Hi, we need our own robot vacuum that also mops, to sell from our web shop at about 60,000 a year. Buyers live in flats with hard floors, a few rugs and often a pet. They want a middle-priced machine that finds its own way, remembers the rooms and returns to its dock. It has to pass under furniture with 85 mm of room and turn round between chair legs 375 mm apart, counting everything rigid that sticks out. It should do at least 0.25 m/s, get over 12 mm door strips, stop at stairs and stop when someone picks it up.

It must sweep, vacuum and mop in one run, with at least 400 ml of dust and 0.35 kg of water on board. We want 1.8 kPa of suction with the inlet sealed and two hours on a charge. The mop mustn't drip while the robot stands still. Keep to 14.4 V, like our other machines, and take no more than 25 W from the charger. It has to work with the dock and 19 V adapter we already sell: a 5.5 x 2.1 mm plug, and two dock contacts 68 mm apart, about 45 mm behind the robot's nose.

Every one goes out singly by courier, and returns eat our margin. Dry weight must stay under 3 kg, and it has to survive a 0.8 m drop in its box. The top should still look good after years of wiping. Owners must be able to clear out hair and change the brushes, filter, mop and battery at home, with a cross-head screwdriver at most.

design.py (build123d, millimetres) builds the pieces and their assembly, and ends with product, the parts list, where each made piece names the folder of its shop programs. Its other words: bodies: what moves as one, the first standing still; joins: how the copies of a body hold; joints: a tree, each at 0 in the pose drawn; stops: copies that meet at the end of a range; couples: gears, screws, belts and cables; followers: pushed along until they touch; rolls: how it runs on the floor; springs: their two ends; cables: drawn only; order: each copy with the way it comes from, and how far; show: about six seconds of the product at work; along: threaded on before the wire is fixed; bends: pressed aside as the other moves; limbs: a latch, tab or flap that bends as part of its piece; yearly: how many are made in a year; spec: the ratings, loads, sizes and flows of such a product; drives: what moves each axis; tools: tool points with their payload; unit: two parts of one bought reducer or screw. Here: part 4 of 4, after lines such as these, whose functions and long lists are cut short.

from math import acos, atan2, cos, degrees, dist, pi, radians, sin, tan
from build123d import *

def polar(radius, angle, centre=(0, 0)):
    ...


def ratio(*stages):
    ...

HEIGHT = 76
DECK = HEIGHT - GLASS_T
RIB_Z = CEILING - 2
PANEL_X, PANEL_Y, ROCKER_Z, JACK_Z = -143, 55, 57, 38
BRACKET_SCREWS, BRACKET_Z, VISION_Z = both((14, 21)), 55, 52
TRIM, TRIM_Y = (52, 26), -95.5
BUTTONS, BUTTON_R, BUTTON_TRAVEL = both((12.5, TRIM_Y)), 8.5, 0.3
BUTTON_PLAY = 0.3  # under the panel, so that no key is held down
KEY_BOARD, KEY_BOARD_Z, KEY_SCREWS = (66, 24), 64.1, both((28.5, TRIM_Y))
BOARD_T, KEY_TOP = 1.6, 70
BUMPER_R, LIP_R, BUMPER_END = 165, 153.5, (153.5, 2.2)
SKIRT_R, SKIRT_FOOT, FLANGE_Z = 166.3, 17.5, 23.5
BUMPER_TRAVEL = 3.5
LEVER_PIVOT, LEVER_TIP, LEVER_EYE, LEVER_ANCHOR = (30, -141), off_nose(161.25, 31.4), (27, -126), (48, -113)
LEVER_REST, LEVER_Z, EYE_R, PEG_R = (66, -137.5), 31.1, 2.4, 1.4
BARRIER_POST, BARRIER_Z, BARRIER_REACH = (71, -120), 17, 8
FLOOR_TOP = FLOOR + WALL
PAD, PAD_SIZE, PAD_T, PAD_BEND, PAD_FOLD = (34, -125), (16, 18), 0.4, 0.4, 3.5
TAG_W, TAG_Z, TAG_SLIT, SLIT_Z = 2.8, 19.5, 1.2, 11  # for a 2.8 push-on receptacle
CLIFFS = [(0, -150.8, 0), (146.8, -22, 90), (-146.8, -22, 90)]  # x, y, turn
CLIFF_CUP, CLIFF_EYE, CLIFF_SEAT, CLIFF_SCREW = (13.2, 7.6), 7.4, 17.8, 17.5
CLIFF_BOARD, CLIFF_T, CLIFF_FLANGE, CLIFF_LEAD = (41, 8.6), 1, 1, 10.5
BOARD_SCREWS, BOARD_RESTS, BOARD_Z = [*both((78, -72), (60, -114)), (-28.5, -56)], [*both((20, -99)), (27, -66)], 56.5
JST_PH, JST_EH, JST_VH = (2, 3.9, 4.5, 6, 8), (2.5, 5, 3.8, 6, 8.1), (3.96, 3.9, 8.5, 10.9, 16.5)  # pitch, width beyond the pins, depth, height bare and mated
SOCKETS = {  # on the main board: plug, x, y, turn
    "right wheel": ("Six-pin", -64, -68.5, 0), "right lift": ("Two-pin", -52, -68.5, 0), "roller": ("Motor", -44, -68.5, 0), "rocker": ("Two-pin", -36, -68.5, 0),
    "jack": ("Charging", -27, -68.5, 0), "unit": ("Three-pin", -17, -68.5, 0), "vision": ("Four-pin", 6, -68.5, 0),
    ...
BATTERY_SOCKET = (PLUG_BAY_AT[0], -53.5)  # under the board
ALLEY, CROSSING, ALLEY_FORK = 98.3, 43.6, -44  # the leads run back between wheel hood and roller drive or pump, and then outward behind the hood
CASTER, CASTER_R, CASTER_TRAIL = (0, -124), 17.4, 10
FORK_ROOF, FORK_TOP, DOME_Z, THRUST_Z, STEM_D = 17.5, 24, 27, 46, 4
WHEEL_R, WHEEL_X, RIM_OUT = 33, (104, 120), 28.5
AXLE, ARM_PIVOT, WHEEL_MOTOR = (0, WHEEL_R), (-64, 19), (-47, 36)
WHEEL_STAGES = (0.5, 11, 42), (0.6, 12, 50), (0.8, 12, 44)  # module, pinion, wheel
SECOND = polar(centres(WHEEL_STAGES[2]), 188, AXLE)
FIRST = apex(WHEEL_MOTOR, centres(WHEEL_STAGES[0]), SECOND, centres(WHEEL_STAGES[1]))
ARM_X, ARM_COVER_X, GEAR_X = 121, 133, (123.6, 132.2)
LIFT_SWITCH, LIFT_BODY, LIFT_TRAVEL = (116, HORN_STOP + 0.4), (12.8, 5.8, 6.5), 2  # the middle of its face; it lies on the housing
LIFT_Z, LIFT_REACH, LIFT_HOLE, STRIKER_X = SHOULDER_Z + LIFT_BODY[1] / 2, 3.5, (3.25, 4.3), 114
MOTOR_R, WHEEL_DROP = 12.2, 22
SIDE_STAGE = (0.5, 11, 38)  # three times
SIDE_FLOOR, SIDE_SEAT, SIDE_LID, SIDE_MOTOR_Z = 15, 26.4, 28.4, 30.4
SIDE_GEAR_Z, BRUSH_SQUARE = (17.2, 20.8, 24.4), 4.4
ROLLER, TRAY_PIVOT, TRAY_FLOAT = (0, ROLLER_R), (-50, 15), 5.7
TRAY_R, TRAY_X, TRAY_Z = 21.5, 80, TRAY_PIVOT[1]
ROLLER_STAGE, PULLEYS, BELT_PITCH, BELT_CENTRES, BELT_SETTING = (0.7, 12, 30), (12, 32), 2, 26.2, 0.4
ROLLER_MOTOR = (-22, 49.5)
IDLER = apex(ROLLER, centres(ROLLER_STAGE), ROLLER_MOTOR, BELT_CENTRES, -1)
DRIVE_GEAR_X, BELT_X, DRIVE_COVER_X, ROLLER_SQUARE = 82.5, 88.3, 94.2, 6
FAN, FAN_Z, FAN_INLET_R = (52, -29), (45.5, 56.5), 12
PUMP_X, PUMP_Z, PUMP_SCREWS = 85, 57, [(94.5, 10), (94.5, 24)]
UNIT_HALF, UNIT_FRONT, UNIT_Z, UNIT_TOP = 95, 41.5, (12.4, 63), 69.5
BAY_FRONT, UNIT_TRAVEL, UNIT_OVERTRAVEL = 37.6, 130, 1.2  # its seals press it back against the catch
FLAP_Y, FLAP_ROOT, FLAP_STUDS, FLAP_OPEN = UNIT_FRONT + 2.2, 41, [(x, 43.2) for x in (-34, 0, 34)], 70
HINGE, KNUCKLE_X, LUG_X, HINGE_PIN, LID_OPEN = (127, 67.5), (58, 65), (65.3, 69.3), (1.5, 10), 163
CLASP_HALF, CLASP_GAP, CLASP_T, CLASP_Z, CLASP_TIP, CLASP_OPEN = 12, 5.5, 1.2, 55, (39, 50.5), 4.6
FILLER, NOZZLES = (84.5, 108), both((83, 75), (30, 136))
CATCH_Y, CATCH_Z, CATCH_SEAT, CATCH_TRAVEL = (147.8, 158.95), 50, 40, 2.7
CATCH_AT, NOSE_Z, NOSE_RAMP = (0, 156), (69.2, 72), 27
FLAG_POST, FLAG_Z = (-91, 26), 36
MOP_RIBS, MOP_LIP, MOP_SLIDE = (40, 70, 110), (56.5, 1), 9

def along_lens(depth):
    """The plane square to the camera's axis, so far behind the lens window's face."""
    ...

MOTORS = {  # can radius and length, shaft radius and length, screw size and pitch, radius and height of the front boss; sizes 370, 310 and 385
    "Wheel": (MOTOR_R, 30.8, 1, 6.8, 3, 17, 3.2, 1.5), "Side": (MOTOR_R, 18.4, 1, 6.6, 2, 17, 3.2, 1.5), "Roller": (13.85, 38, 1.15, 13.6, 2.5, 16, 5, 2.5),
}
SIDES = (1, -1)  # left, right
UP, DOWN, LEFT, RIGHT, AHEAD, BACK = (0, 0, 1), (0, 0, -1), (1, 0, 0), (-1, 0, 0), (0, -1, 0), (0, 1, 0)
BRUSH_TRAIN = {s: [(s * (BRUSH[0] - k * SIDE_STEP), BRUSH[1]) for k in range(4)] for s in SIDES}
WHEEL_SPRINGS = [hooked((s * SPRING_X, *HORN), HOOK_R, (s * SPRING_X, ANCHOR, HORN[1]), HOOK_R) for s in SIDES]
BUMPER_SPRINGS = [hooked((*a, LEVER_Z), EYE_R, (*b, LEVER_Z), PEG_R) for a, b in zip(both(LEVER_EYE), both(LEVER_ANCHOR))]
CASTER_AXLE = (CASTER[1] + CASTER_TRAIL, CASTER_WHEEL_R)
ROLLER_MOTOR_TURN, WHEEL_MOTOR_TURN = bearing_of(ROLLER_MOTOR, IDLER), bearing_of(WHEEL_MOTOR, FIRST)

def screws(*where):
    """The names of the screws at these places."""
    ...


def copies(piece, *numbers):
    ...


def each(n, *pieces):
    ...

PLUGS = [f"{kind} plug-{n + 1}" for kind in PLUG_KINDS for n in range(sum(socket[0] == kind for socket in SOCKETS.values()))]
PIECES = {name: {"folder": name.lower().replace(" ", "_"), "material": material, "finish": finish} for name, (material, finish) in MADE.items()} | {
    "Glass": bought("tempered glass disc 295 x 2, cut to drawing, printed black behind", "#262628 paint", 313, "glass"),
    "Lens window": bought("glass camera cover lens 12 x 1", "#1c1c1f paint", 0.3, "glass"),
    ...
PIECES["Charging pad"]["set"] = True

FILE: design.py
bodies, joints, joins, couples, stops, followers, springs, drives = {"chassis": []}, [], [], [], [], [], [], []


def joint(name, kind, on, at, axis, members, **more):
    """A body, and the joint of the same name that it moves on."""
    bodies[name] = members
    joints.append({"name": name, "type": kind, "on": on, "moves": name, "at": list(at), "axis": list(axis), **more})


def meshes(follows, drive, stage, pinion, wheel):
    couples.append({"follows": follows, "drive": drive, "ratio": -ratio(stage), "between": [pinion, wheel]})


def stop(name, at, *between):
    stops.append({"joint": name, "at": at, "between": list(between)})


def join(how, *pairs):
    joins.extend([a, b, how] for a, b in pairs)


def put(what, way=None, travel=40, **more):
    return {"put": [what] if isinstance(what, str) else list(what), **({"from": list(way), "travel": travel} if way else {}), **more}


def group(name, *steps):
    return {"group": name, "steps": list(steps)}


joint("bumper", "slide", "chassis", (0, -BUMPER_R, FLANGE_Z), BACK, each(1, "Bumper", "Bumper window", "Bumper skirt", "Buffer", "Sensor strip") + screws("bumper"), range=[0, BUMPER_TRAVEL])
stop("bumper", 0, "Bumper skirt-1", "Sleeve-1")
stop("bumper", BUMPER_TRAVEL, "Bumper skirt-1", "Sleeve-1")
wheel_modules, side_units, brush_steps = [], [], []
for n, side, name in ((1, 1, "left"), (2, -1, "right")):
    Name, out, inward = name.title(), (side, 0, 0), (-side, 0, 0)
    arm, cover, housing = each(1, f"{Name} arm", f"{Name} arm cover", f"{Name} housing")
    pins, pinion = copies("Gear pin", 2 * n - 1, 2 * n), f"Motor pinion-{n}"
    first, second, output, wheel, tyre, can, rotor, inner, outer = each(n, "First gear", "Second gear", "Output gear", "Wheel", "Tyre", "Wheel motor", "Wheel rotor", "Wheel bearing inner", "Wheel bearing outer")
    axis_at = lambda centre, x=GEAR_X[0]: (side * x, *centre)

    # Wheel module: a trailing arm with three gear stages, its spring and its lift switch
    joint(f"{name} arm", "hinge", "chassis", axis_at(ARM_PIVOT, ARM_X), RIGHT, [arm, cover, can, outer, f"Arm pin-{n}", *pins, *screws(f"{name} arm", f"{name} motor")], range=[0, WHEEL_DROP], lifted=True)
    joint(f"{name} wheel", "hinge", f"{name} arm", axis_at(AXLE, sum(WHEEL_X) / 2), LEFT, [output, wheel, tyre, inner, *screws(f"{name} wheel")])
    joint(f"{name} second gear", "hinge", f"{name} arm", axis_at(SECOND), LEFT, [second])
    joint(f"{name} first gear", "hinge", f"{name} arm", axis_at(FIRST), LEFT, [first])
    joint(f"{name} wheel rotor", "hinge", f"{name} arm", axis_at(WHEEL_MOTOR), LEFT, [rotor, pinion])
    joint(f"{name} lift switch", "slide", "chassis", (side * LIFT_SWITCH[0], LIFT_SWITCH[1], LIFT_Z), BACK, [f"Lift plunger-{n}"], range=[0, LIFT_TRAVEL])
    meshes(f"{name} second gear", f"{name} wheel", WHEEL_STAGES[2], second, output)
    meshes(f"{name} first gear", f"{name} second gear", WHEEL_STAGES[1], first, second)
    meshes(f"{name} wheel rotor", f"{name} first gear", WHEEL_STAGES[0], pinion, first)
    followers.append({"joint": f"{name} lift switch", "between": [f"Lift plunger-{n}", arm], "toward": -1})
    stop(f"{name} arm", 0, arm, housing)
    stop(f"{name} arm", WHEEL_DROP, cover, housing)
    springs.append({"copy": f"Wheel spring-{n}", "from": [f"{name} arm", WHEEL_SPRINGS[n - 1][0]], "to": ["chassis", WHEEL_SPRINGS[n - 1][1]]})
    drives.append({"joint": f"{name} wheel", "by": [can, rotor], "rated": 0.12, "peak": 0.48, "speed": 520})  # 2.6 mN m x 58 x 0.8; 0.3 m/s
    join("press", (pinion, rotor), (outer, arm), (f"Arm pin-{n}", arm))
    join("overmould", (tyre, wheel))
    wheel_modules += [
        group(f"{name} wheel", put(wheel), put(tyre, in_place="poured")),
        group(f"{name} arm", put(arm), put([inner, outer], out), put([can, rotor], inward), put(pinion, out), put(screws(f"{name} motor"), out), put(pins, out),
              put(first, out), put(output, out), put(second, out), put(cover, out), put(screws(f"{name} arm"), out), put(f"@{name} wheel", inward),
              put(screws(f"{name} wheel"), inward), put(f"Arm pin-{n}", out, 50)),
        put(f"@{name} arm", UP, 80), put(housing, UP, 70), put(each(n, "Lift switch", "Lift plunger"), UP), put(f"Wheel spring-{n}", UP)]

    # Side brush with its gearbox
    places, clusters, pins, pinion = BRUSH_TRAIN[side], copies("Side cluster", 2 * n - 1, 2 * n), copies("Gear pin", 2 * n + 3, 2 * n + 4), f"Motor pinion-{n + 2}"
    gear, core, hub, can, rotor, case = each(n, "Brush gear", "Brush core", "Brush hub", "Side motor", "Side rotor", "Side case")
    tufts, sweeping = copies("Tuft", 3 * n - 2, 3 * n - 1, 3 * n), (0, 0, -side)
    joint(f"{name} brush", "hinge", "chassis", (*places[0], SIDE_FLOOR), sweeping, [gear, core, hub, f"Felt washer-{n}", *tufts, *screws(f"{name} brush")])
    joint(f"{name} low cluster", "hinge", "chassis", (*places[1], SIDE_GEAR_Z[1]), sweeping, clusters[:1])
    joint(f"{name} high cluster", "hinge", "chassis", (*places[2], SIDE_GEAR_Z[2]), sweeping, clusters[1:])
    joint(f"{name} brush rotor", "hinge", "chassis", (*places[3], SIDE_MOTOR_Z), sweeping, [rotor, pinion])
    meshes(f"{name} low cluster", f"{name} brush", SIDE_STAGE, clusters[0], gear)
    meshes(f"{name} high cluster", f"{name} low cluster", SIDE_STAGE, clusters[1], clusters[0])
    meshes(f"{name} brush rotor", f"{name} high cluster", SIDE_STAGE, pinion, clusters[1])
    drives.append({"joint": f"{name} brush", "by": [can, rotor], "rated": 0.03, "peak": 0.1, "speed": 960})  # 0.9 mN m x 41 x 0.8
    join("press", (pinion, rotor))
    join("overmould", *((hub, insert) for insert in [core, *tufts]))
    side_units += [
        group(f"{name} side motor", put(f"Side cover-{n}"), put([can, rotor], UP), put(screws(f"{name} brush motor"), DOWN), put(pinion, DOWN)),
        put(case, UP), put(pins, UP), put(gear, UP), put(clusters[0], UP), put(clusters[1], UP), put(f"@{name} side motor", UP)]
    brush_steps += [group(f"{name} brush", put([core, *tufts]), put(hub, in_place="poured")), put(f"Felt washer-{n}", DOWN), put(f"@{name} brush", DOWN), put(screws(f"{name} brush"), DOWN)]

    joint(f"{name} bumper arm", "hinge", "chassis", (side * LEVER_PIVOT[0], LEVER_PIVOT[1], LEVER_Z), (0, 0, side), [f"Bumper arm-{n}"], range=[0, 4.5])
    followers.append({"joint": f"{name} bumper arm", "between": [f"Bumper arm-{n}", "Bumper skirt-1"], "toward": -1})
    springs.append({"copy": f"Bumper spring-{n}", "from": [f"{name} bumper arm", BUMPER_SPRINGS[n - 1][0]], "to": ["chassis", BUMPER_SPRINGS[n - 1][1]]})
    joint(f"{name} button", "slide", "chassis", (*BUTTONS[n - 1], DECK), DOWN, each(n, "Button", "Key plunger"), range=[-BUTTON_PLAY, BUTTON_TRAVEL], holds_by=each(n, "Key switch", "Key plunger"))
    stop(f"{name} button", -BUTTON_PLAY, f"Button-{n}", "Button panel-1")
    stop(f"{name} button", BUTTON_TRAVEL, *each(n, "Key plunger", "Key switch"))
    join("solder", (f"Key switch-{n}", "Button board-1"))

# Roller unit; the roller's underside sweeps rearward, onto the scraper and into the throat
strips = copies("Roller blade", 1, 2) + copies("Bristle row", 1, 2)
joint("tray", "hinge", "chassis", (0, *TRAY_PIVOT), LEFT, each(1, "Roller tray", "Drive case", "Drive cover", "Roller motor", "Belt", "Idler pin", "Roller bearing outer", "Bearing cap", "Guard", "Scraper")
      + screws("tray", "drive", "roller motor"), range=[0, TRAY_FLOAT])
joint("roller", "hinge", "tray", (0, *ROLLER), LEFT, each(1, "Roller gear", "Roller bearing inner", "Roller tube", "Drive end", "Idle end") + ["Roller pin-1", "Felt washer-3", *strips])
joint("idler", "hinge", "tray", (-BELT_X, *IDLER), LEFT, ["Idler-1"])
joint("roller rotor", "hinge", "tray", (-BELT_X, *ROLLER_MOTOR), LEFT, each(1, "Roller rotor", "Motor pulley"))
meshes("idler", "roller", ROLLER_STAGE, "Idler-1", "Roller gear-1")
couples.append({"follows": "roller rotor", "drive": "idler", "between": ["Motor pulley-1", "Idler-1"], "belt": "Belt-1"})
stop("tray", 0, "Roller tray-1", "Chassis-1")
stop("tray", TRAY_FLOAT, "Roller tray-1", "Chassis-1")
drives.append({"joint": "roller", "by": each(1, "Roller motor", "Roller rotor"), "rated": 0.04, "peak": 0.2, "speed": 7200})  # 7 mN m x 6.7 x 0.87

# Fan, caster and water unit
tapes, studs, lid_pins = copies("Hook tape", 1, 2) + ["Hook strip-1"], copies("Sleeve", 5, 6, 7), copies("Lid pin", 1, 2)
joint("fan", "hinge", "chassis", (*FAN, FAN_Z[0]), UP, ["Impeller-1"])
drives.append({"joint": "fan", "by": each(1, "Fan", "Impeller"), "rated": 0.006, "peak": 0.012, "speed": 108000})
joint("caster", "hinge", "chassis", (*CASTER, FORK_TOP), UP, each(1, "Caster fork", "Caster stem", "Caster clip", "Caster pin"))
joint("caster wheel", "hinge", "caster", (0, *CASTER_AXLE), LEFT, ["Caster wheel-1"])
joint("unit", "slide", "chassis", (0, UNIT_FRONT, UNIT_Z[0]), BACK, each(1, "Tub", "Tank top", "Filter tray", "Tray seal", "Filter mesh", "Filter sponge", "Fine filter", "Filler plug", "Tank vent", "Inlet flap", "Mop plate", "Mop cloth", "Catch spring")
      + tapes + studs + lid_pins + copies("Check valve", 1, 2, 3, 4, 5) + screws("mop"), range=[-UNIT_OVERTRAVEL, UNIT_TRAVEL], comes_out=True, after={"catch": CATCH_TRAVEL}, holds_by=["Catch-1", "Top cover-1"])
joint("catch", "slide", "unit", (*CATCH_AT, CATCH_Z), DOWN, ["Catch-1"], range=[0, CATCH_TRAVEL])
joint("lid", "hinge", "unit", (0, *HINGE), RIGHT, each(1, "Dust lid", "Lid seal"), range=[0, LID_OPEN], holds_by=["Dust lid-1", "Tub-1"], after={"catch": CATCH_TRAVEL, "unit": UNIT_TRAVEL, "clasp": CLASP_OPEN})
limbs = [
    {"name": "clasp", "of": "Dust lid-1", "box": [[-CLASP_HALF - 1, 30, CLASP_TIP[1] - 1], [CLASP_HALF + 1, UNIT_FRONT + 1, HINGE[1] - 0.1]], "at": [0, UNIT_FRONT - 0.7, HINGE[1]], "axis": list(RIGHT), "range": [0, CLASP_OPEN]},
    {"name": "flap", "of": "Inlet flap-1", "box": [[-50, FLAP_Y - 1, UNIT_Z[0]], [50, FLAP_Y + 2, FLAP_ROOT - 0.5]], "at": [0, FLAP_Y + 0.4, FLAP_ROOT - 0.5], "axis": list(LEFT), "range": [0, FLAP_OPEN]},
]
stop("unit", -UNIT_OVERTRAVEL, "Tub-1", "Chassis-1")
stop("catch", 0, "Catch-1", "Tank top-1")
stop("catch", CATCH_TRAVEL, "Catch-1", "Tub-1")
springs.append({"copy": "Catch spring-1", "from": ["unit", [*CATCH_AT, CATCH_SEAT]], "to": ["catch", [*CATCH_AT, CATCH_Z]]})

join("glue", *((copy, "Top cover-1") for copy in each(1, "Glass tape", "Camera bezel", "Button trim", "Button panel")), ("Glass-1", "Glass tape-1"), ("Light pipe-1", "Button panel-1"), ("Lens window-1", "Camera bezel-1"), ("Camera-1", "Camera bracket-1"),
     ("Bumper window-1", "Bumper-1"), ("Sensor strip-1", "Bumper window-1"), ("Buffer-1", "Bumper skirt-1"), ("Battery pad-1", "Battery-1"), ("Speaker-1", "Chassis-1"),
     *((copy, "Roller tube-1") for copy in each(1, "Drive end", "Idle end")), ("Fan seal-1", "Duct-1"), ("Duct seal-1", "Duct-1"), ("Lid seal-1", "Dust lid-1"),
     ("Tray seal-1", "Filter tray-1"), *((tape, "Mop plate-1") for tape in tapes))
join("press", ("Rocker switch-1", "Top cover-1"))
join("press", ("Caster stem-1", "Caster fork-1"), ("Caster pin-1", "Caster fork-1"), ("Motor pulley-1", "Roller rotor-1"),
     ("Idler pin-1", "Drive case-1"), *((pin, "Tank top-1") for pin in lid_pins), ("Scraper-1", "Guard-1"), ("Inlet flap-1", "Tub-1"), ("Throat-1", "Chassis-1"),
     ("Roller pin-1", "Idle end-1"), ("Roller bearing outer-1", "Drive case-1"), ("Filler plug-1", "Tank top-1"), ("Tank vent-1", "Filler plug-1"), ("Fine filter-1", "Filter tray-1"),
     *((valve, "Tub-1") for valve in copies("Check valve", 1, 2, 3, 4, 5)), *((grommet, "Fan-1") for grommet in copies("Grommet", 1, 2, 3)))
join("solder", *((plug, "Main board-1") for plug in [*PLUGS, "Battery plug-1"]))
join("snap", ("Guard-1", "Roller tray-1"), ("Caster clip-1", "Caster stem-1"), ("Caster bush-1", "Chassis-1"), ("Filter tray-1", "Tank top-1"), *(("Mop plate-1", stud) for stud in studs))
join("stake", *((copy, "Chassis-1") for copy in copies("Charging pad", 1, 2)))  # their tabs are folded over
join("weld", ("Tank top-1", "Tub-1"))  # by ultrasound
join("sew", *(("Mop cloth-1", tape) for tape in tapes))

ORDER = [
    put("Chassis-1"),
    group("caster", put("Caster fork-1"), put("Caster stem-1", UP), put("Caster wheel-1", DOWN), put("Caster pin-1", LEFT), put("Caster bush-1", UP), put("Caster clip-1", RIGHT, 8)),
    put("@caster", DOWN, 50),
    put(copies("Charging pad", 1, 2), DOWN), put(copies("Cliff cover", 1, 2, 3), UP), put(copies("Cliff board", 1, 2, 3), UP), put(copies("Light barrier", 1, 2, 3), UP),
    put(screws("cliffs", "barriers"), UP), put("Speaker-1", UP),
    group("roller", put("Roller tube-1"), put("Drive end-1", RIGHT), put(strips, LEFT, 150), put("Idle end-1", LEFT), put("Roller pin-1", LEFT),
          put("Felt washer-3", LEFT), put("Bearing cap-1", LEFT)),
    group("roller drive", put("Drive case-1"), put(each(1, "Roller bearing inner", "Roller bearing outer"), RIGHT), put(each(1, "Roller motor", "Roller rotor"), LEFT), put(screws("roller motor"), RIGHT),
          put("Idler pin-1", RIGHT), put("Roller gear-1", RIGHT), put("Idler-1", RIGHT), put("Motor pulley-1", RIGHT), put("Belt-1", in_place="wound"), put("Drive cover-1", RIGHT), put(screws("drive"), RIGHT)),
    group("roller unit", put("Roller tray-1"), put("@roller", DOWN), put("@roller drive", RIGHT, 50), put(screws("tray"), RIGHT),
          group("guard", put("Guard-1"), put("Scraper-1", DOWN)), put("@guard", DOWN)),
    put("@roller unit", UP, 70), put(copies("Tray keeper", 1, 2), UP), put(screws("keepers"), UP), put("Throat-1", BACK),
    *wheel_modules, put(screws("housings", "lift switches"), UP),
    *side_units, put(screws("side boxes"), UP),
    group("fan", put(each(1, "Fan", "Impeller")), put(copies("Grommet", 1, 2, 3), UP, 10), put(copies("Spacer", 1, 2, 3), UP)), put("@fan", UP), put(copies("Washer", 1, 2, 3), UP), put(screws("fan"), UP),
    put("Pump-1", UP), put(screws("pump"), UP),
    put(copies("Bumper arm", 1, 2), UP), put(copies("Sleeve", 3, 4), UP), put(screws("arms"), UP), put(copies("Bumper spring", 1, 2), UP),
    group("bumper", put("Bumper-1"), group("window", put("Bumper window-1"), put("Sensor strip-1", BACK)), put("@window", DOWN), put("Bumper skirt-1", DOWN, 50), put(screws("bumper"), DOWN, 50), put("Buffer-1", AHEAD)),
    put("@bumper", AHEAD, 190), put(copies("Sleeve", 1, 2), UP), put(screws("tongues"), UP),
    group("main board", put("Main board-1"), put(PLUGS, UP), put("Battery plug-1", DOWN)), put("@main board", UP), put(screws("board"), UP),
    group("water unit", put("Tub-1"), put(copies("Check valve", 1, 2, 3, 4), UP, 60), put("Check valve-5", AHEAD), put("Inlet flap-1", BACK, 10),
          put("Catch spring-1", UP), put("Catch-1", UP), put("Tank top-1", UP), group("filler", put("Filler plug-1"), put("Tank vent-1", DOWN)), put("@filler", UP),
          group("filter tray", put("Filter tray-1"), put("Tray seal-1", AHEAD)), put("@filter tray", UP), put("Filter mesh-1", UP), put("Filter sponge-1", UP), put("Fine filter-1", UP),
          group("lid", put("Dust lid-1"), put("Lid seal-1", DOWN)), put("@lid", UP), put(lid_pins[0], LEFT, 12), put(lid_pins[1], RIGHT, 12),
          put(studs, DOWN), put(screws("mop"), DOWN)),
    put("@water unit", BACK, 135),
    group("top", put("Top cover-1"), put("Glass tape-1", UP), put("Glass-1", UP), put("Camera bezel-1", UP), put("Lens window-1", along_lens(0).z_dir), put("Button panel-1", UP), put("Button trim-1", UP),
          put("Light pipe-1", DOWN), put(copies("Button", 1, 2), DOWN),
          group("keys", put("Button board-1"), put(each(1, "Key switch", "Key plunger"), UP), put(each(2, "Key switch", "Key plunger"), UP)), put("@keys", DOWN), put(screws("keys"), DOWN),
          group("camera", put("Camera bracket-1"), put("Camera-1", UP)), put("@camera", DOWN), put("Vision module-1", DOWN), put(screws("vision"), DOWN),
          group("duct", put("Duct-1"), put("Fan seal-1", DOWN), put("Duct seal-1", BACK)), put("@duct", DOWN), put(screws("duct"), DOWN),
          put(each(1, "Rocker switch", "Charging jack"), RIGHT), put("Jack nut-1", LEFT, 15)),
    put("@top", UP, 70), put(screws("cover"), DOWN, 70),
    group("battery", put("Battery-1"), put("Battery pad-1", UP)), put("@battery", DOWN, 50), put("Battery door-1", DOWN), put(screws("door"), DOWN),
    *brush_steps,
    group("mop", put("Mop plate-1"), put(tapes, DOWN), put("Mop cloth-1", DOWN)), put("@mop", path=[[0, -MOP_SLIDE, 0], [0, 0, -20]]),
]


def lead(d, colour, *corners, ends_on="chassis"):
    """A wire laid along corners, each rounded to four diameters."""
    points = [Vector(c) for c in corners]
    ways = [(b - a).normalized() for a, b in zip(points, points[1:])]
    through = [(points[0], ways[0])]
    for corner, before, after in zip(points[1:], ways, ways[1:]):
        reach = 4 * d * tan(radians(before.get_angle(after)) / 2)
        through += [(corner - before * reach, before), (corner + after * reach, after)]
    through.append((points[-1], ways[-1]))
    rounded = lambda vector: [round(v, 2) for v in vector]
    return {"d": d, "finish": f"{colour} plastic",
            "through": [[ends_on if k >= len(through) - 3 else "chassis", rounded(at), rounded(way)] for k, (at, way) in enumerate(through)]}


def pair(d, colour, *corners, ends=((), ()), ends_on="chassis"):
    """Supply and return, side by side; ends: further corners, where they part for two terminals."""
    wires = []
    for way, shade, end in zip((1, -1), (colour, "black"), ends):
        shift, last = Vector(1, 1, 1) * way * d * 0.4, (Vector(corners[-1]) - Vector(corners[-2])).normalized()
        run = [Vector(c) + shift for c in corners]
        wires.append(lead(d, shade, *run[:-1], *((run[-1], *end) if end else [run[-1] - last * shift.dot(last)]), ends_on=ends_on))
    return wires


def out_of(socket, offset=0):
    """Up from a plug on the main board, to just under the cover's ribs."""
    _, x, y, _ = SOCKETS[socket]
    return (x + offset, y, BOARD_Z + BOARD_T + 5), (x + offset, y, RIB_Z - 1.1)


def motor_tabs(centre, kind, turned):
    return [polar(MOTORS[kind][0] - 3.5, turned + way * 90, centre) for way in (1, -1)]


LIFT_TAGS_Y, PAD_TAG = LIFT_SWITCH[1] + LIFT_BODY[2] + 2, (PAD[0], PAD[1] + (PAD_SIZE[1] - PAD_T) / 2)
ENCODER_PLUG = polar(8.5, WHEEL_MOTOR_TURN, WHEEL_MOTOR)
ROLLER_TABS = motor_tabs(ROLLER_MOTOR, "Roller", ROLLER_MOTOR_TURN)
# Rails: pack 14.4 V, 2.6 A at work and 5 A at the most (10 A plug, 7 A fuse, and a SUD50P04 switch whose gate the rocker pulls down: the rocker cuts every drive);
# charging 19 V 0.6 A (pads or jack; a MAX1873 charges the pack to 16.8 V by itself, flat or not, and the controller only stops it);
# 5 V 1.5 A (TPS5430, fed through diodes from the pack and from the 19 V); 3.3 V 0.5 A (AMS1117 from 5 V).
# In standby two switches cut off the vision module, the sensor strip, the light barriers and the encoders. The 12 V motors are pulsed down from the pack's voltage.
# Wheel motors: a DRV8870 each, limited to 0.64 A, which is their peak of 0.48 N m; their Hall encoders go to timer inputs in the same six-core lead.
# Roller motor (2 A), side motors (0.4 A) and pump (0.1 A): an AO3400A each, with a flyback diode, by twin leads; shunts tell the controller that roller or side brush has stalled.
# The right side motor has its red lead on the other tab: the brushes turn against each other, and both sweep inward ahead of the roller.
# Fan (1.05 A): its own driver on the pack, with speed and tacho lines. Speaker: PAM8302 on 5 V.
# Vision module: 5 V and a serial line; it feeds and reads the camera by a flat cable.
# Cliff boards: 3.3 V by five-core leads; an AO3400A pulses their lamps, and the controller takes the dark reading from the lit one, so that daylight never reads as floor.
# Light barriers, lift switches, the bumper's sensor strip and the keys: 3.3 V, each to inputs of the STM32F103 by a lead of its own.
# Plugs: JST EH (3 A), with 2 pins for roller, side brushes and pump, 3 for the 19 V and 4 for the fan; JST PH for the rest, 7 pins for the strip and 6 for the keys.
cables = [
    *pair(1.8, "red", (*BATTERY_SOCKET, BOARD_Z - JST_VH[4] + 1), (-18, BATTERY_SOCKET[1], 16), (8, BATTERY_SOCKET[1], 16), (8, -52, 35), (8, -61.9, 36)),  # long enough to let the pack down out of its well
    *(lead(1.1, "red", *out_of("rocker", offset), (-42 - offset, lane, 68), (-ALLEY, lane, z), (-ALLEY, CROSSING, z), (-117, CROSSING, z),
           (-118, PANEL_Y + 3.5 * offset, ROCKER_Z), (PANEL_X + 16.5, PANEL_Y + 3.5 * offset, ROCKER_Z)) for offset, lane, z in ((-1, -57, 61), (1, -55, 63))),
    *pair(1.1, "red", *out_of("jack"), (-34, -53, 68), (-ALLEY, -53, 59), (-ALLEY, CROSSING, 55), (-118, CROSSING, 50), (-119, PANEL_Y, JACK_Z), (PANEL_X + 12.9, PANEL_Y, JACK_Z)),
    *pair(0.9, "white", *out_of("unit"), (-26, -51, 68), (-ALLEY - 0.2, -51, 56), (-ALLEY - 0.6, 12, 52), (-95.5, 22, 42), (-95.5, FLAG_POST[1] + BARRIER_REACH - 2.9, 42)),
    *pair(1.1, "red", *out_of("roller"), (-42, -59, 68.5), (-30, -46, 60), ends=[[(-30, *tab), (39.3 - TRAY_X, *tab)] for tab in ROLLER_TABS], ends_on="tray"),
    *pair(0.9, "white", *out_of("vision"), (6, -58, 68.5), (8, -41, 60), (8, -40, 22), (-8, -40, 22), (-8, -40, 54), (6, -32, 55), (6, -20.9, 55)),  # with a loop for lifting the cover
    *pair(0.3, "#b06a20", (0, 3.4, 58.6), (-1, 1, 58), (-6, -8, 58.4), (-6, -8, VISION_Z + BOARD_T + 2.4)),
    *pair(1.1, "red", *out_of("fan"), (28.5, -55.5, 68.5), (28.5, -55.5, 41), (44.8, -37.2, 41)),
    *pair(0.9, "blue", *out_of("pump"), (40, -55, 68), (93, -53, 63), (93, -24, 62), (PUMP_X, -9, PUMP_Z + 1), (PUMP_X, UNIT_FRONT - 40.9, PUMP_Z + 1)),
    *pair(0.9, "yellow", *out_of("speaker"), (48, -57, 68), (ALLEY, -56, 65), (ALLEY, CROSSING, 64), (119, CROSSING, 58), (121, 68, 40), (121, 68, FLOOR_TOP + 3.2)),
    *pair(0.9, "white", *out_of("front cliff"), (10, -140, 68.5), (CLIFF_LEAD, CLIFFS[0][1], 50), (CLIFF_LEAD, CLIFFS[0][1], CLIFF_SEAT + 1.9)),
    *pair(0.9, "white", *out_of("strip"), (-8, -138, 68.5), (-12, -141, 52), (-34, -139, 60), (-44.6, -155.4, 56), (-44.6, -155.4, 46.9), ends_on="bumper"),
    *pair(0.9, "white", *out_of("keys"), (-52, -121, 67.5), (-52, -111, 66), (-20, -112, 66), (0, -119, 66.7), (0, TRIM_Y - KEY_BOARD[1] / 2 + 1, KEY_BOARD_Z + BOARD_T + 1)),
]
for side, name in zip(SIDES, ("left", "right")):
    on = lambda *corners: [(side * x, y, z) for x, y, z in corners]
    brush_tabs = motor_tabs(BRUSH_TRAIN[1][3], "Side", 0)
    cables += [
        *pair(1, "white", *out_of(f"{name} wheel"), *on((81, -60.5, 68.5), (82, -60, 50), (74, -52, 41.5), (77, *ENCODER_PLUG), (ARM_X - 35.2, *ENCODER_PLUG)), ends_on=f"{name} arm"),
        *pair(0.9, "blue", *out_of(f"{name} lift"), *on((58, -61, 68), (90, -63, 66), (106, -54, 66)),
              ends=[on(*bend, (x, LIFT_TAGS_Y, 68.3), (x, LIFT_TAGS_Y, LIFT_Z + 0.2)) for x, bend in ((LIFT_SWITCH[0] - 5, []), (LIFT_SWITCH[0] + 5, [(106, LIFT_TAGS_Y, 68.6)]))]),
        *pair(0.9, "red", *out_of(f"{name} brush"), *on((88.5, -95, 68.5), (88.5, -94.5, 53)), ends=[on((76, y, 50), (x + 0.9, y, 49.7)) for x, y in brush_tabs[::side]]),
        *pair(0.9, "white", *out_of(f"{name} cliff"), *on((96, -76, 68.4), (ALLEY, -56, 68.4), (ALLEY, 27.5, 68), (143.4, 27.5, 64), (143.4, -9, 45),
              (CLIFFS[1][0], CLIFFS[1][1] + CLIFF_LEAD, 30), (CLIFFS[1][0], CLIFFS[1][1] + CLIFF_LEAD, CLIFF_SEAT + 1.9))),
        *pair(0.9, "white", *out_of(f"{name} bump"), *on((60, -128, 68.5), (75.5, -126.5, 60), (75.5, -126.5, BARRIER_Z + 9.9))),
        lead(1.1, "red" if side > 0 else "black", *out_of("pads", side), (24 + side, -137.5, 68.5), (24 + side, -137, 53), *on((*PAD_TAG, 51), (*PAD_TAG, TAG_Z - 0.1))),
    ]

cleaning = lambda turns: {"left brush": 360 * turns, "right brush": 360 * turns, "roller": 900 * turns, "fan": 1800 * turns}
product = {
    "name": "Camera-guided robot vacuum and mop",
    "yearly": 60000,
    "pieces": PIECES,
    "bodies": bodies,
    "joins": joins,
    "joints": joints,
    "stops": stops,
    "couples": couples,
    "followers": followers,
    "springs": springs,
    "limbs": limbs,
    "bends": [["Throat-1", "Roller tray-1"], ["Throat-1", "Tub-1"], *(["Duct seal-1", copy] for copy in each(1, "Tub", "Tank top", "Dust lid", "Lid seal"))],  # as the tray floats, and as the unit slides home
    "drives": drives,
    "tools": [{"on": "Tub-1", "at": [0, 105, 38], "payload_kg": 0.35}],  # a full tank
    "cables": cables,
    "rolls": {"along": list(AHEAD), "wheels": [["left wheel", "Tyre-1"], ["right wheel", "Tyre-2"], ["caster wheel", "Caster wheel-1"]]},
    "order": ORDER,
    "show": [
        {"move": {"left button": BUTTON_TRAVEL}, "seconds": 0.3},
        {"move": {"left button": 0}, "seconds": 0.2},
        {"move": {"roll": 260, **cleaning(2)}, "seconds": 2, "steady": True},
        {"move": {"bumper": BUMPER_TRAVEL}, "seconds": 0.3},
        {"move": {"roll": 60, "bumper": 0, **cleaning(4)}, "seconds": 1.6, "steady": True},
        {"move": {"catch": CATCH_TRAVEL}, "seconds": 0.3},
        {"move": {"unit": UNIT_TRAVEL}, "seconds": 0.9},
        {"move": {"clasp": CLASP_OPEN}, "seconds": 0.2},
        {"move": {"lid": 100}, "seconds": 0.7},
    ],
    "spec": {"size": [None, 330, HEIGHT], "grams": 2500, "volts": 14.4, "watts": 25, "run_hours": 2,
             "flows": [{"of": "air", "in": [0, 12, 8], "out": [FAN[0] - 25, FAN[1] + 27, FAN_Z[0] + 5], "open": {"flap": FLAP_OPEN}, "bore": 7},
                       {"of": "water", "in": [*FILLER, 55], "out": [*NOZZLES[0], UNIT_Z[0] - 4], "bore": 1}]},
}
